# Four-tank ultrasonic cleaning line for catheters

**Who needs it and why**
- Makers of catheters and guide wires who now carry long, thin products between baths by hand. They bend them, and cleaning times vary.
- They need an ultrasonic cleaning line with a two-axis gantry hoist: ultrasonic wash, ultrasonic rinse, hot rinse, hot-air drying.

**Business**
- 20 lines a year.
- Factory cost at most €45,000 each, bought parts included.

**Load and handling**
- Products up to 1.9 m long, kept straight; 0.9 mm diameter and up.
- Hoist payload 30 kg, load carrier included.
- Travel 250 mm/s, lift 100 mm/s.
- Nobody lifts more than 12 kg at once.

**Cleaning**
- 40 kHz, at least 7 W per litre in both ultrasonic baths.
- Baths up to 95 °C; from 20 to 60 °C within 1¼ hours.
- Wash liquid reused, filtered to 10 µm or finer.
- Drying air filtered to class H13, at least 80 °C.
- No lubricant from the hoist in the baths.

**Site**
- Working floor space 4.4 m × 3.5 m, service doors shut; ceiling 3.2 m.
- At most 1,400 kg dry; rolled into place on a level floor.
- Supply: 380 V, three phases, 80 A; 45 kW.
- Water at 3 bar, sewer and floor gully, all behind the line.

**Safety**
- Electrical equipment to IEC 60204-1.
- Emergency stop at the operator's place.
- The hoist must not move in the loading zone while a hand could be in its way.

# The design

## What a 1.9 m catheter decides

Straight products set the size of everything. A cassette 2,190 mm long goes in a 2,200 mm basket, and that in a tank 2,400 × 450 mm inside. At 215 mm of liquid a bath holds 2.4 × 0.45 × 0.215 m = 232 litres. Mesh with 0.8 mm openings holds 0.9 mm wires. The folds leave a 6.5 mm opening at each lower corner of a cassette, so a welded cap fills it.

Two lidded cassettes share a basket. The empty basket works out near 10 kg, so 30 kg leaves about 10 kg for each filled cassette, below the 12 kg limit.

## Which way the hoist runs

| Choice | Option | Verdict |
|---|---|---|
| Tanks | End to end | 4 × 2.4 = 9.6 m; too long |
| | Side by side, ends toward the operator | A 2.2 m basket needs a loading place in front of a 2.4 m tank: 4.6 m deep |
| | **Side by side, parallel to the front** | Four at 550 mm pitch; cassettes come out sideways |
| Lift | Strap and drum | The basket swings, but has only 3 mm of play at each end |
| | Screws | Greased screws over the baths, and guides besides |
| | **Four rods, two of them racks** | The same rods guide and lift |
| Rails | Profile rails | Need a machined seat on a welded roof |
| | **Supported 20 mm shafts** | Screw to tube; cheaper, which the cost aim favours |

The hoist therefore travels front to back, 2,210 mm, on rails 700 mm apart. It lifts 660 mm. The rods rise through the carriage to 2,900 mm, which the ceiling allows.

## Picking up a basket

The hooks descend beside the basket's two bars, move 30 mm under them and lift. The bars lie 115 mm above the liquid, so the hooks stay dry. Side horns and end wedges in the tank centre the basket and keep it off the sensors.

The hooks stand only 420 mm apart, so the tray overhangs 871 mm beyond each hanger. At 30 kg over 2,200 mm (0.134 N/mm) and I ≈ 151,000 mm⁴, its tip sags wL⁴/8EI = 0.3 mm, or about 0.7 mm with the bend between the hangers. The 70 mm walls are enough.

For loading, the hoist sets the basket on the guard rail. Cassettes then move to the 900 mm shelf.

## Two axes: what they need and get

Rods and hook frame weigh about 15.5 kg; with 30 kg that is 446 N. The pinions push 82 mm off centre, so the guides bind slightly. With friction of 0.2 and an effective guide length of 80 mm, the lift needs 446 / (1 − 2 × 0.2 × 82/80) = 756 N.

| | Travel | Lift |
|---|---|---|
| Moving mass | about 70 kg | 45.5 kg |
| Force needed | 70 × 1.5 m/s² = 105 N, plus friction | 756 N |
| Drive | 400 W servo, worm 30:1, 25 teeth of module 2 | 400 W servo with brake, worm 60:1, 20 teeth |
| Rated force | 10 N m / 25 mm = 400 N | 22 N m / 20 mm = 1,100 N |
| Speed at 3,000 rpm | 262 mm/s | 105 mm/s |

A round rack's tooth is only 12 mm wide at the pitch line. At 550 N per pinion the bronze tooth sees 550 / (12 × 2 × 0.32) = 72 MPa. The 1.3 N m brake, times 60, holds 78 N m before friction; the load asks 9 N m.

Travel switches trip 32 mm before the rubber buffers, and a stop at 1.5 m/s² takes 21 mm. The lift switch trips 7 mm before the stop pins.

## A roof that carries a moving load

Each rail beam is 50 × 50 × 5 tube, 2,570 mm long. Half the hoist at midspan sags it 2 mm, and the 5 mm wall takes the rail's M5 threads. The front and rear beams, 50 × 50 × 3, span 3,090 mm. With the hoist at one end they take about 316 N from each rail and sag about 9 mm, ends taken as hinged. A middle post under the front beam would block the loading opening, so I accept the sag and teach the stations under load.

## Baths that grow when hot

A 2.4 m floor warmed by 75 °C grows 2,400 × 17×10⁻⁶ × 75 = 3.1 mm. Each tank is welded to the deck at its rim and slides on two bearers. The cooler deck holds the rim back: fully held, 193,000 × 17×10⁻⁶ × 75 = 246 MPa, above 304's yield of about 205 MPa. The real stress has to be worked out before release. Each sparger pipe is fixed in one end wall and slides in two saddles.

Thirty-six 50 W transducers give 1,800 / 232 = 7.8 W per litre. They sit on 3 mm plates welded flush into the 2 mm floor.

Three 4 kW heaters warm a bath by 40 °C in 232 × 4.19 × 40 / 12 = 3,240 s, or 54 minutes before losses.

## Clean liquid, clean air

Tank 1 spills over a weir into a reservoir; a pump returns the liquid through a 5 µm steel mesh. The rinse tanks take fresh water at 15 l/min. 12 kW warms that flow by only 12 / (0.25 × 4.19) = 11 °C, so the water a hot rinse needs per basket has to be worked out. The pipes discharge 58 mm above the weir, so no bath runs back.

The dryer draws air through an H13 cell. At 120 m³/h, 3 kW adds about 73 °C.

Rod guides have dry polymer bushes. Cups catch what runs down the round racks, and a tray lies under the travel rack.

Steam condenses on the rail beams and can wash grease out of the rail blocks. A tray therefore hangs under each beam. It is 77.6 mm wide inside and the beam 50 mm, which leaves (77.6 − 50) / 2 = 13.8 mm on each side. It empties 15 mm behind the deck; as it lies level, it keeps a little water and needs wiping out. A plate closes the chain trough where it ends above tank 2.

## Power and cables

Heaters 36 kW, dryer 3 kW, generators 3.6 kW, the rest about 1.8 kW: 44.4 kW. That leaves 0.6 kW for losses in motors and generators. Their inputs have to be added up; above 45 kW the controller must hold heaters back. The fullest phase carries about 55 A of bath heaters, 5 A of dryer, 2 A of motors and 9 A of generator, or 71 A. Five hoist cables run unbroken from the cabinet through an energy chain of 75 mm radius, nine times the thickest cable. The pendant's cable runs inside the roof beam and arm.

## Keeping hands out

Four screwed guards close the gantry's sides, from the side rails to the roof. Above them the carriage stays 1.1 m in from the sides, beyond an arm's reach. The pendant's arm stops at 135°, before its screen can strike a guard.

Ahead of tank 1 the hoist moves only while two green buttons are held. Among the other buttons they would sit 143 mm apart, and one hand could hold both. One therefore sits above the screen, which leaves 274 mm between their heads; ISO 13851 asks for 260 mm.

## Making twenty a year

Twenty a year at €45,000 pays for no moulds or press tools, so shapes come from saw, laser, brake, lathe and mill.

| Pieces | Material | Process and what it asks |
|---|---|---|
| Base, frames, roof | 304 tube | Sawn, TIG welded; few sections |
| Tanks, deck, panels, side guards, trays | 304 sheet | Laser, folded; relieved corners |
| Baskets, cassettes, transducer plates | 316 | Laser, folded where needed; the cassettes' corner caps milled |
| Round racks, guide rods | 304 bar | Milled and ground; racks toothed |
| Pinions | Phosphor bronze | Turned, hobbed, broached |
| Carriage plate, bearing blocks, rod guides | Aluminium 6061 | Machined |
| Pendant housing | Aluminium 5052, bezel 6061 | Laser, rolled, welded |

Rails, blocks, gearboxes, servos, transducers, generators, valves, pump, blower and switchgear are bought.

## Building and servicing

1. Weld the base and frame.
2. Build each tank on the bench, transducers included, and lower it in.
3. Weld on the deck, shelf and roof; then fit the platform's equipment and the tanks' heaters and sensors.
4. Screw down the rails and set the travel rack to them; its 7 mm holes allow 1 mm each way.
5. Set on the carriage, then rods, lift drive and hook frame.
6. Pull cables, close the panels and screw on the side guards.

Screwed panels open the lower front, the rear and the right side. Three deck hatches give access to the weirs, once the two left side guards are unscrewed.

## Check against the brief

| Target | Verdict |
|---|---|
| 1.9 m, 0.9 mm products | Met: 2,188 mm inside; the mesh is 0.8 mm, and caps fill the 6.5 mm openings at the lower corners |
| 30 kg; 250 and 100 mm/s | Met by calculation: 756 of 1,100 N; 262 and 105 mm/s |
| 12 kg by hand | Met: about 10 kg |
| 40 kHz, 7 W/l | Met: 7.8 W/l |
| 95 °C; 60 °C in 1¼ h | Missed by tank 1 with its reservoir full (90 min), and by a hot rinse while fresh water runs; the rest to be tested, 54 min before losses |
| 10 µm filter | 5 µm: met up to 85 °C; missed above, where the pump stops |
| H13 air at 80 °C | H13 met; temperature to be tested |
| No lubricant in baths | To be tested; the trays under the rail beams reach 13.8 mm past them on each side |
| 4.4 × 3.5 m, 3.2 m high | Met as drawn: 3.96 × 3.16 m with the screen turned and the hoist at the rear, 2.90 m with rods up; the rear guard and standing platform must still fit |
| 1,400 kg, rolled | Not shown: 1,200 kg is an estimate, and the pieces' masses must be summed; eight 250 kg casters |
| 380 V, 80 A, 45 kW | 80 A met: about 71 A on the fullest phase; 45 kW not shown: 44.4 kW before losses |
| Water, sewer, gully behind | Met: pipes end at the rear |
| IEC 60204-1, emergency stop, loading zone | Loading zone missed: ahead of tank 1 the hoist moves only while two buttons are held, too far apart for one hand, but the hand and elbow of one arm can hold both, and over tank 1 it moves within reach with neither held; the rest to be tested |
| €45,000 | Not costed, which is due before release; tool-free processes, round rails and bought drives serve it |

Two misses in warming still open, and one trade-off:
- The reservoir has no heater. At its upper float it holds 156 litres, so with the pump running tank 1 needs (232 + 156) × 4.19 × 40 / 12 = 5,420 s, or 90 minutes, against 75. A smaller filling, or a heater within the 45 kW, has to be worked out.
- Fresh water at 15 l/min keeps a hot rinse from warming. The controller must shut it off while the bath warms, and then let in only as much as 12 kW can keep hot.
- The platform has casters but no levelling feet; its casters must stay on the floor.

## Hands and steam still to be dealt with

None of these changes is in the model that follows yet; all of them hold up its release.
- The rear of the gantry is open. A screwed guard must close it, high enough to keep hands off the carriage on the roof. The travel motor passes 55 mm beyond the roof there, and the hoist's cables and the beam trays come out too, so the guard's place and height have to be worked out.
- Over tank 1 the hoist moves with no button held, though a basket there is 325 − 184 + 340 = 481 mm behind the shelf's edge, and an arm reaches 850 mm. The two-button zone must reach past tank 1, until the basket is out of reach, or a light curtain must stop the hoist.
- The hand and elbow of one arm can hold both green buttons. Collars round them, or a place still farther apart, must prevent that and have to be worked out.
- Cassettes leave the basket at about 1.5 m height, which is high for the arms, so one may be dropped. A 0.3 m standing platform must bring that to 1.2 m; its depth and the reach to the hoist have to be worked out.
- The baths have no lids and lose heat and steam, which can scald the loader. Powered lids must shut whenever the hoist is elsewhere.
- Above 85 °C the wash is unfiltered. The pump must be one for 95 °C, its suction head worked out.

design.py (build123d, millimetres) builds the pieces and their assembly, and ends with product, the parts list, where each made piece names the folder of its shop programs. Its other words: bodies: what moves as one, the first standing still; joins: how the copies of a body hold; joints: a tree, each at 0 in the pose drawn; after: joints that move first; holds_by: the pair that keeps a setting, or hand, or load; loose: taken away before the rest moves; stops: copies that meet at the end of a range; couples: gears, screws, belts and cables; cables: drawn only; order: each copy with the way it comes from, and how far; show: about six seconds of the product at work; yearly: how many are made in a year; spec: the ratings, loads, sizes and flows of such a product; drives: what moves each axis; tools: tool points with their payload; unit: two parts of one bought reducer or screw. Part 1 of 6:

FILE: design.py
"""Four-tank ultrasonic cleaning line for catheters, with a two-axis gantry hoist.

The tanks lie lengthwise, one behind the other, and the hoist travels from front to back.
The origin is on the floor, under the front left corner of the body.
"""
import math

from build123d import *


# Tube sections: width, height
BASE_TUBE = (60, 60, 2)
FRAME_TUBE = (40, 40, 2)
TOP_TUBE = (40, 50, 2)
GANTRY_TUBE = (50, 50, 2)
ROOF_TUBE = (50, 50, 3)
RAIL_TUBE = (50, 50, 5)
RACK_TUBE = (30, 30, 1.5)
HOOK_TUBE = (30, 30, 3)
BASE, FRAME, GANTRY, SMALL = BASE_TUBE[0], FRAME_TUBE[0], GANTRY_TUBE[0], RACK_TUBE[0]

# Sheet thicknesses. The inside radius of a bend equals the thickness, but for the long folds of deck, tanks, trays and baskets
SHEET, THIN, SKIN, LONG_BEND = 2, 1.5, 1.2, 5
CLEAR = {3: 3.4, 4: 4.5, 5: 5.5, 6: 6.6, 8: 9}  # clearance holes, ISO 273
RIVET_NUT = (7, 10, 6.5)  # M5, for thin walls: hole, length as set, thread

# Body and base
BAYS, BAY = 4, 760
LENGTH, DEPTH, PLATFORM = BAYS * BAY + FRAME, 2300, 820
MID_X, MID_Y = LENGTH / 2, DEPTH / 2
BASE_Z = 100
BASE_TOP = BASE_Z + BASE
PLATFORM_TOP = BASE_TOP + SHEET
POST_X = [FRAME / 2 + k * BAY for k in range(BAYS + 1)]
BAY_X = [x + BAY / 2 for x in POST_X[:-1]]
PLATFORM_BEARER_Y = (560, 1080, 1320, 1500, 1880, 1965, 2175)
PAD, CASTER_PAD, FOOT_PAD = 58, 8, 16
CASTER_WHEEL, CASTER_TRAIL, CASTER_HOLES = 75, 20, (42, 44)
CASTER_AT = [(x, y) for y in (BASE / 2, DEPTH - BASE / 2) for x in (BASE / 2 - PLATFORM, BASE / 2, LENGTH - BASE / 2)]
CASTER_AT += [(MID_X, MID_Y + side * 400) for side in (-1, 1)]  # two under the middle keep each below 250 kg
FOOT_SPAN = 1100  # levelling feet

# Deck
DECK_Z, DECK_OVER, DECK_SKIRT = 1265, 30, 50
FRAME_TOP = DECK_Z - SHEET
TOP_RAIL_Z = FRAME_TOP - TOP_TUBE[1]
SHELF_Z, REACH = 900, 340
WAIST_Z = SHELF_Z - SHEET - FRAME
GUARD_Z, ROOF_Z = 1370, 2100
ROOF_UNDER = ROOF_Z - GANTRY
ROOF_LENGTH, ROOF_DEPTH = LENGTH + 2 * DECK_OVER, REACH + DEPTH + DECK_OVER
ROOF_Y = ROOF_DEPTH / 2 - REACH
SIDE_X = (GANTRY / 2 - DECK_OVER, LENGTH + DECK_OVER - GANTRY / 2)
FRONT_POST_Y, REAR_POST_Y = -65, DEPTH + DECK_OVER - GANTRY / 2
MID_POST_Y = (FRONT_POST_Y + REAR_POST_Y) / 2
GANTRY_OPEN = (MID_POST_Y - FRONT_POST_Y - GANTRY, ROOF_UNDER - DECK_Z - GANTRY)  # each half of a side, closed by a guard

# Panels
PANEL_GAP, PANEL_RECESS, PANEL_RETURN = 2.5, 2, 15
BAY_OPEN, END_OPEN = BAY - FRAME, (DEPTH - 3 * FRAME) / 2
LOW_OPEN, HIGH_OPEN, FULL_OPEN = WAIST_Z - BASE_TOP, TOP_RAIL_Z - WAIST_Z - FRAME, TOP_RAIL_Z - BASE_TOP
END_Y = (FRAME + END_OPEN / 2, DEPTH - FRAME - END_OPEN / 2)
STRIP, STRIP_SHORT, PANEL_SCREW_IN = (5, 25), 40, 35  # strips and screws that hold the panels
FASCIA, FASCIA_Z = (675, 295), 915

# Tanks: inside length and width
TANKS, TANK_PITCH = 4, 550
TANK_LENGTH, TANK_WIDTH, TANK_HEIGHT, TANK_RIM = 2400, 450, 350, 25
TANK_Y = [MID_Y + (k - (TANKS - 1) / 2) * TANK_PITCH for k in range(TANKS)]
TANK_Z = FRAME_TOP - TANK_HEIGHT
TANK_END = TANK_LENGTH / 2
STAND_X = (MID_X - TANK_END + 30, MID_X + TANK_END - 30)
CROSS_X = (BASE / 2, STAND_X[0], MID_X, STAND_X[1])
WATER, WEIR_SLOT, WEIR_Z = 215, (80, 20), 130  # 232 litres a tank
WEIR_BOX = (130, 300, TANK_HEIGHT - WEIR_Z)  # welded up to the deck, so that nothing spills into the body
HATCH, HATCH_LAP, HATCH_DROP = (90, 280), 14, 12  # each weir box is cleaned through the deck
TRANSDUCER_AT = [((i - 5.5) * 180, j * 130) for j in (-1, 0, 1) for i in range(12)]  # 36 of 50 W a tank, 7.8 W a litre
SONIC_PLATE, SONIC_PLATE_X = (700, 340, 3), (-720, 0, 720)  # stiffer than the floor, and welded flush into it with their studs on
TRANSDUCER_STUD = (10, 12)  # M10 x 1, which clamps a horn on its epoxy
COVER, COVER_RIM, COVER_PAD = (2100, 350, 85), 25, (60, 25, 10)  # the pads leave an air gap under the tank
COVER_PAD_AT = [(x, y) for x in (-700, 700) for y in (-190, 190)]
HEATER_AT, FLOAT_AT, PROBE_AT = [(y, 35) for y in (-130, 0, 130)], (-65, 190), (65, 140)
G1, G1_PITCH, G_HALF, G_HALF_PITCH = 33.25, 2.309, 20.96, 1.814  # pipe threads G1 and G1/2, ISO 228
HEATER_BOSS, SENSOR_BOSS, BOSS_LENGTH, BOSS_SPIGOT = (45, 40), (32, 28), 18, 2
GASKET, GASKET_SET = 2, 1.6  # flat seals of heaters and sensors, free and squeezed by a fifth
REST_X, REST_Z, REST_THICK = 600, 62, 4
END_GUIDE_Z, END_GUIDE_PLAY = (58, 130, 330), 3  # foot, knee and top of the wedges that lead a basket past the sensors
LAGGING, LAGGING_Z = (2300, 20, 280), 35

# Baskets: a tray in two hangers, with two lidded mesh cassettes that lift out to the front
BASKET, BASKET_BAR, BAR_Y = (2200, 300, 70), 12, 170
BASKET_Z, BAR_Z = TANK_Z + REST_Z, 1245
HANGER_THICK, HANGER_ARMS, HANGER_LAP, HANGER_PLAY = 6, (25, 30), 14, 10  # the play is to the hooks, along the basket
WINDOW, WINDOW_X = (180, 100), [(k - 4.5) * 215 for k in range(10)]
CASSETTE, CASSETTE_Y, CASSETTE_SHEET, CASSETTE_SKIRT, MESH = (2190, 126, 50), (-73, 73), 1, 22, (2140, 112, 0.5)
CATCH, CATCH_X, CATCH_DROP, CATCH_TRAVEL = (4, 10, 9.5, 2.1), (-700, 700), 12, 30

# Pipes: outside diameter
RISER_PIPE, FEED_PIPE, DRAIN_PIPE, SPILL_PIPE, CONDUIT = (16, 1.5), (20, 1.5), (25, 1.5), (32, 1.5), (30, 1.5)
HEADER_TOP, VALVE_LENGTH, SERVICE_Y = TANK_Z - 180, 80, 1680
REGULATOR_LENGTH = 60  # lets 15 litres a minute into a tank; the spill outlet passes 75
DRAIN_X, SPILL_X, WATER_X, FEED_X = MID_X + 1120, MID_X - TANK_END - SHEET - WEIR_BOX[0] / 2, 150, 90
DRYER_DRAIN_X = DRAIN_X - 100  # a pipe of its own, so that no bath backs up into the dryer
SPARGER_AT, SPARGER_X, SPARGER_LENGTH, SPOUT_LENGTH = (205, 285), 230, 2300, 140  # 58 above the weir, so that no bath runs back
SPARGER_STAY_X, STAY_THICK, STAY_PLAY = (-300, 700), 6, 1  # a sparger slides in its saddles
JET, JET_X = 4, range(300, SPARGER_LENGTH, 200)
HEADER_END = 45
DRAIN_PORTS, SPILL_PORTS = TANK_Y[:3], TANK_Y[1:3]
WATER_PORTS = [TANK_Y[0] - SPARGER_AT[0], *[y + SPARGER_AT[0] for y in TANK_Y[1:3]]]  # tank 1 is filled by a spout, and fills the reservoir over its weir
RETURN_Z = 560

# Dryer
BLOWER_X, BLOWER_PLATE, BLOWER_HOLES, BLOWER_BACK = 1900, (260, 200, 8), (200, 120), 45
DUCT, DUCT_FLANGE, DUCT_PCD, BLOWER_OUTLET_Z = 100, 150, 130, 520
BLOWER_AXIS, BLOWER_INLET, INLET_PCD, INLET_FACE = (-90, 165), 120, 140, 81
ORIFICE = 44  # holds the air to 120 cubic metres an hour, which 3 kW warms by 73 C
AIR_FILTER, AIR_FILTER_Z, AIR_CELL, AIR_PAD = (312, 240), 365, (305, 150), 48  # a cell of class H13 behind a G4 pad
PLENUM, DUCT_RING = (2280, 350, 85), 8  # the ring stands proud of the floor, and keeps drips out of the duct

# Reservoir: corner and size
RESERVOIR_AT, RESERVOIR, RESERVOIR_RIM = (-700, 5, 235), (545, 1100, 410), 50
RESERVOIR_LEG, RESERVOIR_PORT, PORT_HOLE, LID_LAP = (35, 50, 3), (100, 160), 13.5, 22
RESERVOIR_PAD = (70, 3)  # spreads a leg's load into the floor
RESERVOIR_FLOATS, RESERVOIR_DRAIN, RESERVOIR_OVERFLOW = [(180, 110), (180, 265)], (180, 14), (100, 350)  # in the rear wall
VALVE_BALL, VALVE_STEM, VALVE_STOP, VALVE_LEVER, VALVE_TURN = 36, 10, (12, 4), (70, 16, 4), 90
LID_HANDLE = (128, 55, 22)  # pitch, height, bar

# Pump and filter
PUMP_AT, PUMP_HOLES, PUMP_PAD = (-400, 1190, 280), (100, 90), (130, 130, 8)
PUMP_FLOOR = PLATFORM_TOP + PUMP_PAD[2]
FILTER_AT, FILTER_D, FILTER_TOP, FILTER_INLET_Z, FILTER_PCD = (-255, 1290), 110, 815, 480, 140
FEED_Y, FEED_Z, UNION_X, UNION_LENGTH, SLEEVE = 1190, 925, -205, 30, (28, 75)
GAUGE_Y, GAUGE_Z, GAUGE_D = 1380, 920, 95

# Generator rack and generators
RACK_AT, RACK_SIZE, RACK_TOP, RACK_SHELF_Z = (-740, 1485), (530, 410), 725, (285, 500)
GENERATOR, GENERATOR_FEET, GENERATOR_BACK = (400, 330, 125), 15, 30
GENERATOR_SOCKET, CONTROL_SOCKET = 110, 72  # at the rear: output and mains, and remote start

CABINET_AT, CABINET, CABINET_FLOOR, CABINET_RETURN = (-740, 1950, 295), (700, 240, 715), 4, 25
DOOR_DEPTH, DOOR_GAP, DOOR_SWING, HINGE_D, HINGE_Z, LOCK_AT = 18, 2, 96, 14, (490, 880), (-688, 650)
DOOR_SEAL, SEAL_LIP, CANOPY = (14, 8), 13, 24  # a lip round the opening is a gutter, and squeezes the door's foam by 31%
FAN_AT, FAN, FAN_DEPTH, FAN_HOLES = (2105, 390), 120, 38, 105
OUTLET_AT, OUTLET, MAT = (2070, 890), 125, 10
DUCT_AT, CABLE_DUCT, CABLE_DUCT_LENGTH = (2120, 400), (100, 50, 2), 100
TRUNK, VALVE_LEAD, PROBE_LEAD = 18, 5, 4
TRUNK_AT = [(DUCT_AT[0] + 31 - 20 * k, DUCT_AT[1]) for k in range(TANKS)]
VALVE_LEAD_AT, PROBE_LEAD_AT = [(DUCT_AT[0] - 30 + 8 * k, DUCT_AT[1] - 16) for k in range(3)], (DUCT_AT[0] - 42, DUCT_AT[1] + 16)
GLAND_X, GLAND_Y, MAINS_X, MAINS_GLAND = range(-640, -280, 60), 2008, -275, 40
EARTH_Y, EARTH_Z, DOOR_EARTH_X = 2130, (490, 700), -130
BACKPLATE, BACKPLATE_AT, BACKPLATE_HOLES, SPACER = (610, 640, 4), (-385, 660), (580, 610), 20
DIN_LENGTH, DIN_X, DIN_Z, WIRE_DUCT_Z, DIN_HOLES = 440, -450, (900, 730, 560, 400), (815, 645, 475), 400
DIN_START, ISOLATOR_WIDTH = DIN_X - DIN_LENGTH / 2 + 8, 54
ISOLATOR_AT = (DIN_START + ISOLATOR_WIDTH / 2, DIN_Z[0])
SERVO_DRIVE_AT, SERVO_DRIVE_HOLES = [(-190, 850), (-130, 850)], 172
BOARD, BOARD_CORNER, BOARD_AT, BOARD_HOLE, BOARD_SPACER = (120, 90, 1.6), 2, (-155, 600), 3.2, 10
BOARD_HOLE_AT = [(x, y) for x in (-55, 0, 55) for y in (-40, 40)]
BOARD_PLUG_AT, BOARD_SUPPLY_AT, BOARD_LEVEL_AT = [((k - 1.5) * 25, -29) for k in range(4)], (-40, 36), (53.5, 1.5)
CONDUIT_AT, CONDUIT_Z, ROOF_CONDUIT_X = (40, DEPTH + DECK_OVER + CONDUIT[0] / 2), (350, 1980), (150, 1900)
CONDUIT_BORE = CONDUIT[0] - 2 * CONDUIT[1]
TRAY, GROMMET_AT = (100, 35), [(1540, 400), (1580, 400)]

# Travel axis
RAIL_SPAN, RAIL_HEIGHT, BLOCK_TOP, BLOCK_HOLES, BLOCK_SPAN = 700, 27, 50, 35, 360
RAIL_X = (MID_X - RAIL_SPAN / 2, MID_X + RAIL_SPAN / 2)
RAIL_SCREW_AT = [((k - 8) * 150, y) for k in range(17) for y in (-15, 15)]
HOIST_Y = 955
PLATE, PLATE_Z = (770, 460, 12), ROOF_Z + BLOCK_TOP
PLATE_TOP = PLATE_Z + PLATE[2]
BUFFER_X, BUFFER_TIP, BUFFER, BUFFER_DROP, BUFFER_POST = -190, 180, (25, 15), 68, (20, 50, 85)
TRAVEL = (GANTRY - REACH + BUFFER_TIP - HOIST_Y, REAR_POST_Y - GANTRY / 2 - BUFFER_TIP - HOIST_Y)
LIMIT_AT, SENSOR_GAP = [(200, -212), (200, 212)], 2  # they see the roof beams 32 before the buffers touch; a stop from full speed takes 21

# Gearing: 3000 rpm gives 262 mm/s of travel and 105 mm/s of lift. Racks
MODULE, TRAVEL_TEETH, LIFT_TEETH, FACE, BACKLASH = 2, 25, 20, 20, 0.1
TOOTH_PITCH = math.pi * MODULE
TRAVEL_RATIO, LIFT_RATIO = 30, 60
RACK_BAR, RACK_GAPS, RACK_SEAT, RACK_HOLE_Y, RACK_HOLE_PITCH = 20, 360, (18, 10), 7.5, 240
RACK_GAP, RACK_HOLE = 3, 7  # the rack stands free of its beam, and is set to the rail within 1 each way
RACK_LENGTH = RACK_GAPS * TOOTH_PITCH
TRAVEL_PINION = (RAIL_X[0] + GANTRY / 2 + RACK_GAP + RACK_BAR - MODULE + MODULE * TRAVEL_TEETH / 2 - MID_X, 100)
RACK_MID_Y = HOIST_Y + TRAVEL_PINION[1] + 5.5 * TOOTH_PITCH
PINION_BORE, PINION_KEYWAY, PINION_HUB, PINION_LENGTH, SET_SCREW_Z = 15, 9.8, 28, 41, 30
PINION_NOSE = (19.5, 2)  # bears on a bearing's inner ring or a shaft's shoulder; the keyway runs right out through it
PINION_KEY, GEARBOX_KEY = (5, 25, 3), (6, 40, 3.5)  # width, length, depth in the shaft, DIN 6885
SLIP, HUB_SLIP = 0.02, 0.05  # come off a shaft that slides into a pinion, or through a gearbox

# Worm gearbox of size 40
GEARBOX_CENTRES, GEARBOX_FOOT, GEARBOX_SIDE, GEARBOX_HUB, GEARBOX_FLANGE = 40, 50, 35.5, 39, 70
GEARBOX_BORE, GEARBOX_PILOT, GEARBOX_PCD, GEARBOX_FOOT_HOLES = 18, 60, 75, (70, 60)
GEARBOX_TAP, BLOCK_TAP = 8, 12  # depths of the M6 holes at the output of an NMRV040, and in an SBR20UU
SERVO, SERVO_PCD, SERVO_PILOT, SERVO_SHAFT, SERVO_LENGTH, BRAKE_LENGTH = 60, 70, 50, 14, 115, 40

# Lift axis
ROD, ROD_SPAN, ROD_TOP, ROD_PLAY, ROD_CHAMFER = 20, (180, 310), 2500, 0.05, 0.4
LIFT, LIFT_OVERRUN = (-260, 400), 7  # stop to stop, and how much sooner the switch trips
HOOK_FRAME_Z, HOOK_SPAN, HOOK_FRAME_DEPTH, HOOK_DROP, HOOK_THICK = 1520, 420, 380, 45, 6
HOOK_MOUTH = (5, 26)  # lip and roof, above the middle of a bar in its seat
HOOK_BEAM, ROD_SEAT, ROD_FLATS = (20, 30), (14.1, 40, 4), (14, 4.5)  # each rod stands with two flats in a seat that is milled after welding
ROD_Z, ROD_SCREW_SINK = HOOK_FRAME_Z + HOOK_BEAM[1] - ROD_SEAT[2], (15, 9)
DRIP_CUP = (48, 14, 5)  # keeps what runs down a round rack out of the baths
GUIDE, GUIDE_FLANGE, GUIDE_PCD, BUSH, STOP_RING, STOP_PIN = (32, 125), (54, 8), 43, (23, 30), (31, 21, 5), (6, 30)
BUSHES, GUIDE_LIP = 4, (21, 4.5)  # the bushes are shut in between the lip and the cap
BUSH_BORE = ROD + 0.1  # E10 once pressed in, which leaves 0.1 of play on a rod
GUIDE_UNDER, GUIDE_TOP = PLATE_TOP + GUIDE_FLANGE[1] - GUIDE[1], PLATE_TOP + GUIDE_FLANGE[1] + SHEET
STOP_FACE_Z = (GUIDE_UNDER - STOP_RING[2] - SHEET, GUIDE_TOP + STOP_RING[2] + SHEET)
STOP_PIN_Z = (STOP_FACE_Z[0] - LIFT[1] - STOP_PIN[0] / 2, STOP_FACE_Z[1] - LIFT[0] + STOP_PIN[0] / 2)
LIFT_SHAFT_X, LIFT_SHAFT_Z = -ROD_SPAN[0] / 2 + ROD / 2 - MODULE + MODULE * LIFT_TEETH / 2, PLATE_TOP + GEARBOX_FOOT
ROD_GAPS = (-67, 43)  # the first and the last gap, counted from the pinion
LIFT_SHAFT_END, CENTRE_HOLE = ROD_SPAN[1] / 2 + FACE / 2, 2.5
BEARING, BEARING_BLOCK, BEARING_BLOCK_HOLES = (15, 35, 11), (56, 78, 20), 36  # 6202
BEARING_BORE = BEARING[1] - 0.02  # N7
BEARING_FACE = LIFT_SHAFT_END - PINION_LENGTH
LIFT_SENSOR_Z, SENSOR_BRACKET, SENSOR_BRACKET_X = ROD_TOP + LIFT[0] + LIFT_OVERRUN, (30, 40, 4), 125
TRIP_POCKET = (12, 26, 5)  # the switch loses the rod at this pocket at the top, and at its end at the bottom
LIFT_GUARD, LIFT_GUARD_X, TRAVEL_GUARD, TRAVEL_GUARD_X, GUARD_FOOT = (58, 36, 84), 28, (72, 76, 86), 34, 24
HOIST_BOX_AT, FIELD_BOX, FIELD_BOX_HOLES, FIELD_BOX_Z = (250, 0), (120, 100, 42), 140, 700
CHAIN_INSIDE, CHAIN_OUTSIDE, CHAIN_BEND, CHAIN_HOLES = (38, 25), (54, 35), 75, 33  # the bend is 9 diameters of its thickest cable
CHAIN_X, CHAIN_ARM, TROUGH, TROUGH_Z, DRIP_TRAY = 1965, (58, 50, 4), (160, 30, 1450), ROOF_UNDER + 12, (90, 11)
BEAM_TRAY, TRAY_HANGER, TRAY_HANGER_X = (80, 14), (50, 70, 15), [(k - 2) * 550 for k in range(5)]  # a tray under each rail beam; hanger: foot, top, height
PLATE_EARTH = (350, 45)

ARM_AT, ARM_REACH, ARM_PAD, ARM_HOLES, SWIVEL_Z = (SIDE_X[0], -200), 365, (80, 10), 62, 2135
ARM_TUBE, DROP_TUBE, ARM_AXIS, ELBOW_SEAT, ELBOW_MOUTH = (45, 55, 3), (45, 45, 3), 65, 35, 80
ARM_SWING, SCREEN_SWING = (-135, 50), (-90, 90)  # the screen stays clear of the side guards
HOUSING, HOUSING_TOP, HOUSING_CORNER, BEZEL = (345, 110, 265), 1765, 28, 6
HOUSING_FRONT, COUPLING_SEAT, COUPLING_HOLES, DROP_COLLAR = -50, 10, 48, 10
DROP_LENGTH = SWIVEL_Z - DROP_COLLAR - HOUSING_TOP - COUPLING_SEAT
DROP_SCREW_Z = (22, 50, DROP_LENGTH - 70, DROP_LENGTH - 20)
SCREEN_AT, SCREEN_CUT, SCREEN_HOLES = (-55, -150), (192, 138), (150, 149)  # 7 inch panel
BUTTON_X, BUTTON_Z, BUTTON_HOLE = (70, 130), (-70, -200), 22.5  # 22 mm pilot devices, IEC 60947-5-1
FAR_BUTTON = (-135, -42)  # one green button, with 274 between its head and the other's: too far for one hand
SIDE_HANDLE, SIDE_HANDLE_AT, COVER_STRIP, COVER_HOLES = (128, 35, 16), (10, -140), (270, 20, 8), 240
HANDLE_SCREW_SEAT = 24
TOWER_D, TOWER_HEIGHT, TOWER_STEM = 55, 395, 10  # the stem has a thread M10 x 1
SOCKET_FLANGE, SOCKET_SPIGOT = (18, 3), (14, 9)

PX, NX, PY, NY, UP, DOWN = (1, 0, 0), (-1, 0, 0), (0, 1, 0), (0, -1, 0), (0, 0, 1), (0, 0, -1)
ON_BASE = (Align.CENTER, Align.CENTER, Align.MIN)
CUT = Mode.SUBTRACT


# ---------------------------------------------------------------- features, used inside a BuildPart

def corners(a, b):
    """The four corners of a rectangle of a x b about the origin."""
    return [(u * a / 2, v * b / 2) for u in (-1, 1) for v in (-1, 1)]


def bolt_circle(pcd):
    """Four places on a circle, at 45 degrees."""
    return corners(pcd / math.sqrt(2), pcd / math.sqrt(2))


def slab(x0, x1, y0, y1, z0, z1, mode=Mode.ADD):
    with Locations((x0, y0, z0)):
        Box(x1 - x0, y1 - y0, z1 - z0, align=(Align.MIN,) * 3, mode=mode)


def bosses(d, starts, way, length, mode=Mode.ADD):
    with Locations(*[Plane(start, z_dir=way) for start in starts]):
        Cylinder(d / 2, length, align=ON_BASE, mode=mode)


def holes(d, starts, way, depth):
    bosses(d, starts, way, depth, CUT)


def hexagon(across, start, way, length, mode=Mode.ADD):
    with BuildSketch(Plane(start, z_dir=way)) as section:
        RegularPolygon(across / 2, 6, major_radius=False)
    extrude(section.sketch, length, dir=way, mode=mode)


def rounded(plane, width, height, radius, length, places=((0, 0),), mode=Mode.ADD):
    """Rectangles with round corners, extruded along the plane's normal."""
    with BuildSketch(plane) as section:
        with Locations(*places):
            RectangleRounded(width, height, radius)
    extrude(section.sketch, length, dir=plane.z_dir, mode=mode)


def slots(plane, length, width, places, depth, angle=0):
    with BuildSketch(plane) as section:
        with Locations(*places):
            SlotOverall(length, width, rotation=angle)
    extrude(section.sketch, depth, dir=plane.z_dir, mode=CUT)


def outline(plane, points):
    """A sketch through the points (u, v), with a round at each (u, v, radius)."""
    with BuildSketch(plane) as section:
        with BuildLine():
            Polyline(*[p[:2] for p in points], close=True)
        make_face()
        for u, v, radius in [p for p in points if len(p) == 3]:
            fillet(section.vertices().sort_by_distance((u, v, 0))[0], radius)
    return section.sketch


def prism(plane, points, length, mode=Mode.ADD):
    extrude(outline(plane, points), length, dir=plane.z_dir, mode=mode)


def turned(steps, mode=Mode.ADD):
    """A body about Z through the points (diameter, z)."""
    revolve(outline(Plane.XZ, [(d / 2, z) for d, z in steps]), Axis.Z, mode=mode)


def folded(plane, points, t, length, radius=None):
    """Sheet folded square: the points follow one face, and the metal lies to their left."""
    radius = radius or t
    path = [Vector(p) for p in points]
    left = [Vector(a.Y - b.Y, b.X - a.X).normalized() for a, b in zip(path, path[1:])]
    near, far = [points[0]], [tuple(path[0] + left[0] * t)[:2]]
    for p, a, b in zip(path[1:], left, left[1:]):
        q, outside = p + (a + b) * t, a.cross(b).Z > 0
        near.append((p.X, p.Y, radius + t * outside))
        far.append((q.X, q.Y, radius + t * (not outside)))
    prism(plane, near + [points[-1], tuple(path[-1] + left[-1] * t)[:2]] + far[::-1], length)


def channel(plane, width, height, t, length, radius=None):
    """A U that stands on the plane's x axis, extruded to both sides of the plane."""
    folded(plane.offset(-length / 2), [(-width / 2, height), (-width / 2, 0), (width / 2, 0), (width / 2, height)], t, length, radius)


def pan(length, width, height, t, radius):
    """A floor on z = 0 with four upright flanges and relieved corners."""
    relief = 2 * radius + 3 * t
    channel(Plane.YZ, width, height, t, length - relief, radius)
    channel(Plane.XZ, length, height, t, width - relief, radius)


def box_section(plane, section, length, centre=(0, 0)):
    width, height, wall = section
    rounded(plane, width, height, wall + 1, length, [centre])
    rounded(plane, width - 2 * wall, height - 2 * wall, 1, length, [centre], CUT)


def beam(section, length, mitres=()):
    """Tube along X about the origin, lying on z = 0. Mitres (-1, 1: which end) shorten its +y side."""
    box_section(Plane.YZ.offset(-length / 2), section, length, (0, section[1] / 2))
    for end in mitres:
        split(bisect_by=Plane((end * (length - section[0]) / 2, 0, 0), z_dir=(end, 1, 0)), keep=Keep.BOTTOM)


def pipe(size, points, radius=0):
    """Round tube (diameter, wall; no wall: rod) through the points, with bends of that radius."""
    d, wall = size
    with BuildLine() as path:
        if radius:
            FilletPolyline(*points, radius=radius)
        else:
            Line(*points)
    with BuildSketch(Plane(points[0], z_dir=Vector(points[1]) - Vector(points[0]))) as section:
        Circle(d / 2)
        if wall:
            Circle(d / 2 - wall, mode=CUT)
    sweep(section.sketch, path.wire())


def gear_teeth(teeth, length):
    """Involute teeth of 20 degrees from z = 0, one of them on +x."""
    pitch = MODULE * teeth / 2
    base, root, tip = pitch * math.cos(math.radians(20)), pitch - 1.25 * MODULE, pitch + MODULE

    def involute(r):
        return math.sqrt((r / base) ** 2 - 1) - math.acos(base / r)

    def polar(r, angle):
        return r * math.cos(angle), r * math.sin(angle)

    half = (TOOTH_PITCH / 2 - BACKLASH) / 2 / pitch + involute(pitch)
    flank = [(r, half - involute(r)) for r in [base + (tip - base) * (k / 5) ** 1.5 for k in range(6)]]
    step = 2 * math.pi / teeth
    with BuildSketch() as section:
        with BuildLine():
            for middle in [k * step for k in range(teeth)]:
                for side in (-1, 1):
                    Line(polar(root, middle + side * half), polar(base, middle + side * half))
                    Spline(*[polar(r, middle + side * angle) for r, angle in flank])
                ThreePointArc(polar(tip, middle - flank[-1][1]), polar(tip, middle), polar(tip, middle + flank[-1][1]))
                ThreePointArc(polar(root, middle + half), polar(root, middle + step / 2), polar(root, middle + step - half))
        make_face()
    extrude(section.sketch, length, dir=UP)


def rack_gaps(plane, pitch_line, middles, width):
    """Tooth gaps along the plane's x axis, open toward its y axis."""
    slope, half = math.tan(math.radians(20)), (TOOTH_PITCH / 2 + BACKLASH) / 2
    gap = [(side * (half + rise * slope), pitch_line + rise) for side, rise in ((-1, 1.1 * MODULE), (-1, -1.25 * MODULE), (1, -1.25 * MODULE), (1, 1.1 * MODULE))]
    comb = [(middle + u, v) for middle in middles for u, v in gap]
    comb += [(comb[-1][0], pitch_line + 2 * MODULE), (comb[0][0], pitch_line + 2 * MODULE)]
    extrude(plane * Face(Wire.make_polygon(comb)), width, dir=plane.z_dir, mode=CUT)


def keyseat(key, shaft, z):
    """A closed seat on the +x side of a shaft along Z."""
    slots(Plane.YZ.offset(shaft / 2 - key[2]), key[1], key[0], [(0, z)], key[0], 90)


# ---------------------------------------------------------------- shapes that several pieces share

def lying_tube(section, length, mitres=()):
    with BuildPart() as piece:
        beam(section, length, mitres)
    return piece.part


def standing_tube(section, length):
    with BuildPart() as piece:
        box_section(Plane.XY, section, length)
    return piece.part


def round_tube(size, points, radius=0):
    with BuildPart() as piece:
        pipe(size, points, radius)
    return piece.part


def flat(length, width, t, bores=(), radius=1):
    """A plate on z = 0 about the origin; bores: (diameter, places)."""
    with BuildPart() as piece:
        rounded(Plane.XY, length, width, radius, t)
        for d, places in bores:
            holes(d, places, UP, t)
    return piece.part


def disc(d, t, bores=()):
    with BuildPart() as piece:
        bosses(d, [(0, 0, 0)], UP, t)
        for bore, places in bores:
            holes(bore, places, UP, t)
    return piece.part


def ring(outside, inside, length):
    with BuildPart() as piece:
        turned([(inside, 0), (outside, 0), (outside, length), (inside, length)])
    return piece.part


def trough(length, width, height, t, radius=None):
    with BuildPart() as piece:
        channel(Plane.YZ, width, height, t, length, radius)
    return piece.part


# ---------------------------------------------------------------- base

def make_base_long_tube():
    return lying_tube(BASE_TUBE, PLATFORM + LENGTH, (-1, 1))


def make_base_end_tube():
    return lying_tube(BASE_TUBE, DEPTH, (-1, 1))


def make_base_cross_tube():
    with BuildPart() as piece:
        beam(BASE_TUBE, DEPTH - 2 * BASE)
        holes(18, [(-FOOT_SPAN / 2, 0), (FOOT_SPAN / 2, 0)], UP, BASE_TUBE[2])  # room for the stems of the feet
    return piece.part


def make_platform_bearer():
    return lying_tube(FRAME_TUBE, PLATFORM - BASE)


def make_blower_bearer():
    return lying_tube(FRAME_TUBE, CROSS_X[3] - CROSS_X[2] - BASE)


def make_platform_sheet():
    """The reservoir's drain and overflow come up through two slots."""
    with BuildPart() as piece:
        rounded(Plane.XY, PLATFORM, DEPTH, 1, SHEET)
        for (size, path, _), (x, y, _) in ((TAP_RUN, TAP_END), (OVERFLOW_RUN, OVERFLOW_AT)):
            length = path[1][1] + size[0] / 2
            rounded(Plane.XY, size[0] + 4, length + 8, 6, SHEET, [(x + PLATFORM / 2, y + length / 2 - MID_Y)], CUT)
    return piece.part


def make_caster_pad():
    return flat(PAD, PAD, CASTER_PAD, [(6, corners(*CASTER_HOLES))], 3)


def make_foot_pad():
    with BuildPart() as piece:
        Box(PAD - 8, PAD - 8, FOOT_PAD, align=ON_BASE)
        holes(16, [(0, 0)], UP, FOOT_PAD)
    return piece.part


def make_caster_fork():
    axle = CASTER_WHEEL / 2 - BASE_Z + CASTER_PAD
    with BuildPart() as piece:
        rounded(Plane.XY.offset(-3), PAD, PAD, 5, 3)
        holes(CLEAR[6], corners(*CASTER_HOLES), DOWN, 3)
        turned([(0, -3), (38, -3), (42, -7), (42, -11), (36, -15), (0, -15)])
        prism(Plane.XZ.offset(-15.5), [(-20, -12), (22, -12), (22, -22, 6), (-CASTER_TRAIL + 8, axle - 12, 9), (-CASTER_TRAIL - 13, axle - 12, 9)], 31)
        slab(-50, 30, -13, 13, axle - 20, -15, CUT)
        bosses(8, [(-CASTER_TRAIL, -15.5, axle)], PY, 31)
        hexagon(13, (-CASTER_TRAIL, -15.5, axle), NY, 1.2)
    return piece.part


def make_caster_wheel():
    with BuildPart() as piece:
        turned([(8.2, -12.5), (20, -12.5), (24, -9), (48, -9), (52, -12), (CASTER_WHEEL, -12), (CASTER_WHEEL, 12), (52, 12), (48, 9), (24, 9), (20, 12.5), (8.2, 12.5)])
        fillet(piece.edges().filter_by(GeomType.CIRCLE).group_by(SortBy.RADIUS)[-1], 5)
    return piece.part


def make_levelling_foot():
    with BuildPart() as piece:
        turned([(0, 0), (60, 0), (60, 6), (26, 16), (16, 16), (16, 125), (0, 125)])
        hexagon(19, (0, 0, 16), UP, 10)
    return piece.part


# ---------------------------------------------------------------- lower frame and panels

def make_frame_post():
    return standing_tube(FRAME_TUBE, FULL_OPEN)


def make_top_long_rail():
    return lying_tube(TOP_TUBE, LENGTH)


def make_top_cross_rail():
    return lying_tube(TOP_TUBE, DEPTH - 2 * FRAME)


def make_waist_rail():
    return lying_tube(FRAME_TUBE, BAY_OPEN)


def make_stand_leg():
    return standing_tube(FRAME_TUBE, TANK_Z - FRAME - BASE_TOP)


def make_tank_bearer():
    return lying_tube(FRAME_TUBE, DEPTH - 2 * BASE)


def make_box_leg():
    """A leg of the right stand, which also carries a junction box."""
    with BuildPart() as piece:
        box_section(Plane.XY, FRAME_TUBE, TANK_Z - FRAME - BASE_TOP)
        holes(RIVET_NUT[0], [(FRAME / 2, 0, FIELD_BOX_Z - BASE_TOP + side * FIELD_BOX_HOLES / 2) for side in (-1, 1)], NX, FRAME_TUBE[2])
    return piece.part


def panel_screws(width, height):
    """Places (x, z) of the screws in an opening, from the middle of its lower edge."""
    return [(x, height / 2 + z) for x, z in corners(width - 2 * PANEL_SCREW_IN, height - STRIP[1])]


def panel_strip(width):
    with BuildPart() as piece:
        slab((STRIP_SHORT - width) / 2, (width - STRIP_SHORT) / 2, 0, STRIP[0], -STRIP[1] / 2, STRIP[1] / 2)
        holes(5, [(side * (width / 2 - PANEL_SCREW_IN), 0, 0) for side in (-1, 1)], PY, STRIP[0])
    return piece.part


def make_bay_strip():
    return panel_strip(BAY_OPEN)


def make_end_strip():
    return panel_strip(END_OPEN)


def panel_face(width, height, screwed=True):
    """The sheet for an opening, with its sides returned toward +y."""
    channel(Plane.XY.offset(height / 2), width - 2 * PANEL_GAP, PANEL_RETURN, SKIN, height - 2 * PANEL_GAP)
    if screwed:
        holes(CLEAR[5] + 1, [(x, 0, z) for x, z in panel_screws(width, height)], PY, SKIN)


def make_front_panel():
    with BuildPart() as piece:
        panel_face(BAY_OPEN, LOW_OPEN)
    return piece.part


def make_upper_panel():
    with BuildPart() as piece:
        channel(Plane.XY.offset(HIGH_OPEN / 2), BAY_OPEN, PANEL_RETURN, SKIN, HIGH_OPEN - 1)
    return piece.part


def make_blue_fascia():
    return flat(*FASCIA, THIN, radius=8)


def make_rear_panel():
    with BuildPart() as piece:
        panel_face(BAY_OPEN, FULL_OPEN)
    return piece.part


def make_intake_panel():
    """The rear panel through which the dryer draws its air."""
    x, z = BAY_X[2] - BLOWER_X - BLOWER_AXIS[0], AIR_FILTER_Z - BASE_TOP
    with BuildPart() as piece:
        panel_face(BAY_OPEN, FULL_OPEN)
        slots(Plane.XZ, 130, 6, [(x + side * 72, z + (k - 9.5) * 14) for side in (-1, 1) for k in range(20)], -SKIN)
    return piece.part


def make_right_panel():
    with BuildPart() as piece:
        panel_face(END_OPEN, FULL_OPEN)
    return piece.part


def make_left_front_panel():
    with BuildPart() as piece:
        panel_face(END_OPEN, FULL_OPEN)
        holes(SPILL_PIPE[0] + 4, [(END_Y[0] - TANK_Y[0], 0, RETURN_Z - BASE_TOP)], PY, SKIN)
    return piece.part


def make_left_rear_panel():
    with BuildPart() as piece:
        panel_face(END_OPEN, FULL_OPEN)
        holes(FEED_PIPE[0] + 1, [(END_Y[1] - FEED_Y, 0, FEED_Z - BASE_TOP)], PY, SKIN)
        holes(16, [(END_Y[1] - y, 0, z - BASE_TOP) for y, z in GROMMET_AT], PY, SKIN)
        rounded(Plane.XZ, CABLE_DUCT[0] + 4, CABLE_DUCT[1] + 4, 4, -SKIN, [(END_Y[1] - DUCT_AT[0], DUCT_AT[1] - BASE_TOP)], CUT)
    return piece.part


# ---------------------------------------------------------------- deck, shelf and gantry

DECK_END_WIDTH, DECK_EDGE_WIDTH = MID_X - TANK_END + DECK_OVER, TANK_Y[0] - TANK_WIDTH / 2 + DECK_OVER


HATCH_X = MID_X - TANK_END - SHEET - (WEIR_BOX[0] + TANK_RIM) / 2


def deck_end():
    """Top face on z = 0, outer edge on x = 0."""
    half, relief = DEPTH / 2 + DECK_OVER, LONG_BEND + 1.5 * SHEET
    folded(Plane.XZ.offset(relief - half), [(DECK_END_WIDTH, 0), (0, 0), (0, -DECK_SKIRT)], SHEET, 2 * (half - relief), LONG_BEND)
    folded(Plane.YZ.offset(relief), [(half, -DECK_SKIRT), (half, 0), (-half, 0), (-half, -DECK_SKIRT)], SHEET, DECK_END_WIDTH - relief, LONG_BEND)


def make_deck_end():
    with BuildPart() as piece:
        deck_end()
    return piece.part


def make_weir_deck():
    with BuildPart() as piece:
        deck_end()
        rounded(Plane.XY, *HATCH, 2, -SHEET, [(HATCH_X + DECK_OVER, y - MID_Y) for y in TANK_Y[:3]], CUT)
    return piece.part


def make_weir_lid():
    """Lies on z = 0; its sunk middle locates it in the hatch, and has a finger hole."""
    half, out = HATCH[0] / 2 - 2, HATCH[0] / 2 + HATCH_LAP
    with BuildPart() as piece:
        folded(Plane.XZ.offset(2 - HATCH[1] / 2), [(-out, 0), (-half, 0), (-half, -HATCH_DROP), (half, -HATCH_DROP), (half, 0), (out, 0)], THIN, HATCH[1] - 4)
        holes(25, [(0, 0, -HATCH_DROP)], UP, THIN)
    return piece.part


def make_deck_edge():
    with BuildPart() as piece:
        folded(Plane.YZ.offset(-TANK_END), [(DECK_EDGE_WIDTH, 0), (0, 0), (0, -DECK_SKIRT)], SHEET, TANK_LENGTH, LONG_BEND)
    return piece.part


def make_deck_divider():
    return flat(TANK_LENGTH, TANK_PITCH - TANK_WIDTH, SHEET)


def make_shelf_tube():
    return lying_tube(GANTRY_TUBE, ROOF_LENGTH, (-1, 1))


def make_shelf_end_arm():
    return lying_tube(GANTRY_TUBE, REACH, (1,))


def make_shelf_cap():
    """Closes what the post leaves open of an end arm."""
    return flat(DECK_OVER - 1, GANTRY - 1, SHEET, radius=2.5)


def make_shelf_arm():
    return lying_tube(FRAME_TUBE, REACH - GANTRY)


def make_shelf_sheet():
    return flat(ROOF_LENGTH / 2, REACH, SHEET)


def make_front_post():
    return standing_tube(GANTRY_TUBE, ROOF_UNDER - SHELF_Z)


def make_middle_post():
    return standing_tube(GANTRY_TUBE, ROOF_UNDER - DECK_Z - GANTRY)


def make_rear_post():
    return standing_tube(GANTRY_TUBE, ROOF_UNDER - DECK_Z)


def make_side_rail():
    return lying_tube(GANTRY_TUBE, REAR_POST_Y - FRONT_POST_Y - GANTRY)


def make_guard_rail():
    return lying_tube(GANTRY_TUBE, ROOF_LENGTH - 2 * GANTRY)


def make_gantry_strip():
    return panel_strip(GANTRY_OPEN[0])


def make_gantry_guard():
    with BuildPart() as piece:
        panel_face(*GANTRY_OPEN)
    return piece.part


def make_roof_front_beam():
    return lying_tube(ROOF_TUBE, ROOF_LENGTH, (-1, 1))


BEAM_ENTRY = 20


def make_roof_rear_beam():
    with BuildPart() as piece:
        beam(ROOF_TUBE, ROOF_LENGTH, (-1, 1))
        holes(BEAM_ENTRY, [((ROOF_LENGTH - GANTRY) / 2, -GANTRY / 2, GANTRY / 2)], PY, ROOF_TUBE[2])  # way in for the pendant's cable
    return piece.part


def make_roof_right_beam():
    return lying_tube(ROOF_TUBE, ROOF_DEPTH, (-1, 1))


def make_roof_left_beam():
    with BuildPart() as piece:
        beam(ROOF_TUBE, ROOF_DEPTH, (-1, 1))
        holes(25, [(ROOF_Y - ARM_AT[1], 0, GANTRY)], DOWN, ROOF_TUBE[2])
        holes(SOCKET_SPIGOT[0], [(ROOF_Y - FRONT_POST_Y, 0, GANTRY)], DOWN, ROOF_TUBE[2])
    return piece.part


def make_rail_beam():
    with BuildPart() as piece:
        beam(RAIL_TUBE, ROOF_DEPTH - 2 * GANTRY)
        holes(5, [(x, y, GANTRY) for x, y in RAIL_SCREW_AT], DOWN, RAIL_TUBE[2])
    return piece.part


def make_riser_conduit():
    return round_tube(CONDUIT, [(0, 0, 0), (0, 0, CONDUIT_Z[1] - CONDUIT_Z[0])])


def make_conduit_stay():
    return lying_tube(FRAME_TUBE, DECK_OVER)


def make_roof_conduit():
    return round_tube(CONDUIT, [(0, 0, 0), (ROOF_CONDUIT_X[1] - ROOF_CONDUIT_X[0], 0, 0)])


LONG_TRAY, CROSS_TRAY = STAND_X[1] - STAND_X[0], 1600


def make_long_cable_tray():
    return trough(LONG_TRAY, *TRAY, SKIN, LONG_BEND)


def make_cross_cable_tray():
    return trough(CROSS_TRAY, *TRAY, SKIN, LONG_BEND)


# ---------------------------------------------------------------- tanks: origin under the middle of the floor

TANK_OUT, DRAIN_BORE = TANK_WIDTH / 2 + SHEET, DRAIN_PIPE[0] - 2 * DRAIN_PIPE[1]


def tank_shell():
    rim = TANK_HEIGHT - SHEET
    folded(Plane.YZ.offset(-TANK_END), [(-TANK_OUT - TANK_RIM, rim), (-TANK_OUT, rim), (-TANK_OUT, 0), (TANK_OUT, 0), (TANK_OUT, rim), (TANK_OUT + TANK_RIM, rim)], SHEET, TANK_LENGTH, LONG_BEND)


def wet_shell():
    tank_shell()
    holes(DRAIN_BORE, [(DRAIN_X - MID_X, 0)], UP, SHEET)


def make_wet_tank_shell():
    with BuildPart() as piece:
        wet_shell()
    return piece.part


def make_sonic_tank_shell():
    with BuildPart() as piece:
        wet_shell()
        rounded(Plane.XY, SONIC_PLATE[0] + 0.2, SONIC_PLATE[1] + 0.2, 15.1, SHEET, [(x, 0) for x in SONIC_PLATE_X], CUT)
    return piece.part


def make_transducer_plate():
    return flat(*SONIC_PLATE, radius=15)


def make_dryer_shell():
    with BuildPart() as piece:
        tank_shell()
        holes(16, TRANSDUCER_AT, UP, SHEET)  # hot air rises through the floor, and drips fall into the plenum
    return piece.part


def tank_end():
    """Inner face on x = 0, rim toward +x."""
    folded(Plane.XZ.offset(-TANK_OUT), [(SHEET + TANK_RIM, TANK_HEIGHT), (0, TANK_HEIGHT), (0, 0)], SHEET, 2 * TANK_OUT)


def make_heater_end():
    with BuildPart() as piece:
        tank_end()
        holes(HEATER_BOSS[1] + 0.4, [(0, *at) for at in HEATER_AT], PX, SHEET)
        holes(SENSOR_BOSS[1] + 0.4, [(0, *FLOAT_AT), (0, *PROBE_AT)], PX, SHEET)
    return piece.part


def weir_end(pipes):
    tank_end()
    slots(Plane.YZ, *WEIR_SLOT, [(k * (WEIR_SLOT[0] + 12), SHEET + WATER + WEIR_SLOT[1] / 2) for k in (-1, 0, 1)], SHEET)
    holes(FEED_PIPE[0] + 0.4, [(0, side * SPARGER_AT[0], SPARGER_AT[1]) for side in pipes], PX, SHEET)


def make_weir_end():
    with BuildPart() as piece:
        weir_end([-1])
    return piece.part


def make_spout_end():
    """The weir end of tank 1, which also takes the fill spout."""
    with BuildPart() as piece:
        weir_end([-1, 1])
    return piece.part


def make_dryer_end():
    with BuildPart() as piece:
        tank_end()
        holes(SENSOR_BOSS[1] + 0.4, [(0, *PROBE_AT)], PX, SHEET)
    return piece.part


def make_weir_box():
    """Its cheeks are notched for the tank's rim."""
    depth, width, height = WEIR_BOX
    rim = depth - TANK_RIM - 0.5
    with BuildPart() as piece:
        channel(Plane.XY.offset(height / 2), width, depth, SHEET, height)
        prism(Plane.YZ.offset(-width / 2), [(rim, height), (rim, height - SHEET), (depth - 3, height - SHEET), (depth, height - SHEET - 3), (depth, height)], width, CUT)
    return piece.part


def make_weir_floor():
    return flat(WEIR_BOX[0], WEIR_BOX[1], SHEET, [(SPILL_PIPE[0] - 2 * SPILL_PIPE[1], [(0, 0)])])


def tapped_boss(size, thread):
    """The shoulder is on z = 0, and the spigot goes into the wall."""
    with BuildPart() as piece:
        turned([(thread, -BOSS_SPIGOT), (size[1], -BOSS_SPIGOT), (size[1], 0), (size[0], 0), (size[0], BOSS_LENGTH - 1), (size[0] - 2, BOSS_LENGTH), (thread, BOSS_LENGTH)])
    return piece.part


def make_heater_boss():
    return tapped_boss(HEATER_BOSS, G1)


def make_sensor_boss():
    return tapped_boss(SENSOR_BOSS, G_HALF)


def make_basket_rest():
    seat, top = BASKET[1] / 2 + 2, REST_Z - SHEET
    side = [(130, 0), (190, 0), (190, top + 40, 3), (seat + 16, top + 40, 3), (seat, top + 12), (seat, top)]
    with BuildPart() as piece:
        prism(Plane.XY, side + [(-p[0], *p[1:]) for p in side[::-1]] + [(-110, 30, 10), (110, 30, 10)], REST_THICK)
    return piece.part


def make_basket_guide():
    """Stands against a tank's end, which is on x = 0."""
    (foot, knee, top), reach = END_GUIDE_Z, TANK_END - BASKET[0] / 2 - END_GUIDE_PLAY
    with BuildPart() as piece:
        prism(Plane.XY, [(0, foot), (0, top), (-10, top, 4), (-reach, knee, 40), (-reach, foot, 4)], REST_THICK)
    return piece.part


def make_transducer_cover():
    length, width, height = COVER
    rim, relief = height - SKIN, 2 * LONG_BEND + 3 * SKIN
    with BuildPart() as piece:
        folded(Plane.YZ.offset((relief - length) / 2), [(-width / 2 - COVER_RIM, rim), (-width / 2, rim), (-width / 2, 0), (width / 2, 0), (width / 2, rim), (width / 2 + COVER_RIM, rim)], SKIN, length - relief, LONG_BEND)
        channel(Plane.XZ, length, rim, SKIN, width - relief, LONG_BEND)
        holes(8, [(x, y, rim) for x, y in COVER_PAD_AT], UP, SKIN)
        holes(16, [(-length / 2, TRANSDUCER_AT[0][1], 35)], PX, SKIN)
    return piece.part


def make_dryer_plenum():
    with BuildPart() as piece:
        channel(Plane.YZ, *PLENUM[1:], SHEET, PLENUM[0], LONG_BEND)
        holes(DUCT, [(BLOWER_X - MID_X, 0)], UP, SHEET)
        holes(CLEAR[5], [(BLOWER_X - MID_X + x, y) for x, y in bolt_circle(DUCT_PCD)], UP, SHEET)
        holes(DRAIN_BORE, [(DRYER_DRAIN_X - MID_X, 0)], UP, SHEET)
    return piece.part


def make_plenum_end():
    return flat(*PLENUM[1:], SHEET)


def make_duct_ring():
    return disc(DUCT_FLANGE, DUCT_RING, [(DUCT, [(0, 0)]), (5, bolt_circle(DUCT_PCD))])


def make_cover_pad():
    return flat(*COVER_PAD, [(6, [(0, 0)])], 5)

def make_transducer():
    """Radiating face on z = 0: horn, two piezo rings, back mass and clamp bolt."""
    with BuildPart() as piece:
        turned([(0, 0), (48, 0), (48, -5), (38, -22), (38, -24), (35, -24), (35, -35), (38, -35), (38, -48), (16, -48), (16, -54), (0, -54)])
        holes(TRANSDUCER_STUD[0], [(0, 0)], DOWN, TRANSDUCER_STUD[1] + 3)
    return piece.part


def stud(d, length):
    """Its fast end is on z = 0."""
    with BuildPart() as piece:
        turned([(0, 0), (d, 0), (d, length - 0.1 * d), (0.8 * d, length), (0, length)])
    return piece.part


def make_immersion_heater():
    """The sealing face is on z = 0, and the element points to -z."""
    with BuildPart() as piece:
        turned([(0, -16), (G1, -16), (G1, 0), (0, 0)])
        hexagon(46, (0, 0, 0), UP, 14)
        turned([(0, 14), (44, 14), (44, 60), (38, 66), (0, 66)])
        pipe((10, 0), [(-9, 0, -15), (-9, 0, -600), (9, 0, -600), (9, 0, -15)], 8.5)  # 11 W a square centimetre
    return piece.part


def tank_sensor(stem, head):
    with BuildPart() as piece:
        turned([(0, -80), (stem, -80), (stem, -14), (G_HALF, -14), (G_HALF, 0), (head, 0), (head, 36), (head - 6, 40), (0, 40)])
        hexagon(27, (0, 0, 0), UP, 9)
    return piece.part


def make_lagging():
    with BuildPart() as piece:
        Box(*LAGGING, align=ON_BASE)
    return piece.part


def windows(rows, t):
    rounded(Plane.XY, *WINDOW, 10, t, [(x, y) for x in WINDOW_X for y in rows], CUT)


def make_basket_tray():
    with BuildPart() as piece:
        pan(*BASKET, SKIN, LONG_BEND)
        windows(CASSETTE_Y, SKIN)
    return piece.part


HANGER_X = (HOOK_SPAN + HOOK_THICK) / 2 + HANGER_PLAY
BAR_END = HANGER_X + HANGER_THICK + 3


def make_basket_hanger():
    """A C that is open to the front; the tray's floor is on y = 0. The hooks lie between the two, and so locate the basket."""
    half, bar, (low, high) = BASKET[1] / 2, BAR_Z - BASKET_Z, HANGER_ARMS
    out, top = BAR_Y + HANGER_LAP, bar + HANGER_LAP
    with BuildPart() as piece:
        prism(Plane.XY, [(-half, -low, 6), (out, -low, 10), (out, top, 12), (-out, top, 12), (-out, top - high, 12), (half, top - high, 12), (half, 0, 3), (-half, 0)], HANGER_THICK)
        holes(BASKET_BAR + 0.2, [(-BAR_Y, bar), (BAR_Y, bar)], UP, HANGER_THICK)
    return piece.part


def make_basket_bar():
    return round_tube((BASKET_BAR, 0), [(-BAR_END, 0, 0), (BAR_END, 0, 0)])


def make_cassette():
    """Above the bends its walls run on into closed corners, which are welded."""
    (length, width, height), t = CASSETTE, CASSETTE_SHEET
    knee, gap = LONG_BEND + 3 * t, t + 0.3
    with BuildPart() as piece:
        pan(*CASSETTE, t, LONG_BEND)
        for y in (-width / 2, width / 2 - t):
            slab(gap - length / 2, length / 2 - gap, y, y + t, knee, height)
        for x in (-length / 2, length / 2 - t):
            slab(x, x + t, gap - width / 2, width / 2 - gap, knee, height)
        holes(CATCH[0] + 0.2, [(x, -width / 2, height - CATCH_DROP) for x in CATCH_X], PY, width)
        windows([0], t)
    return piece.part


def make_catch_stud():
    """Its head bears on z = 0, and is welded to the inside of a cassette's wall."""
    d, length, head, height = CATCH
    with BuildPart() as piece:
        turned([(0, -height), (head, -height), (head, 0), (d, 0), (d, length), (0, length)])
        fillet(piece.edges().sort_by(Axis.Z)[0], height - 0.3)
    return piece.part
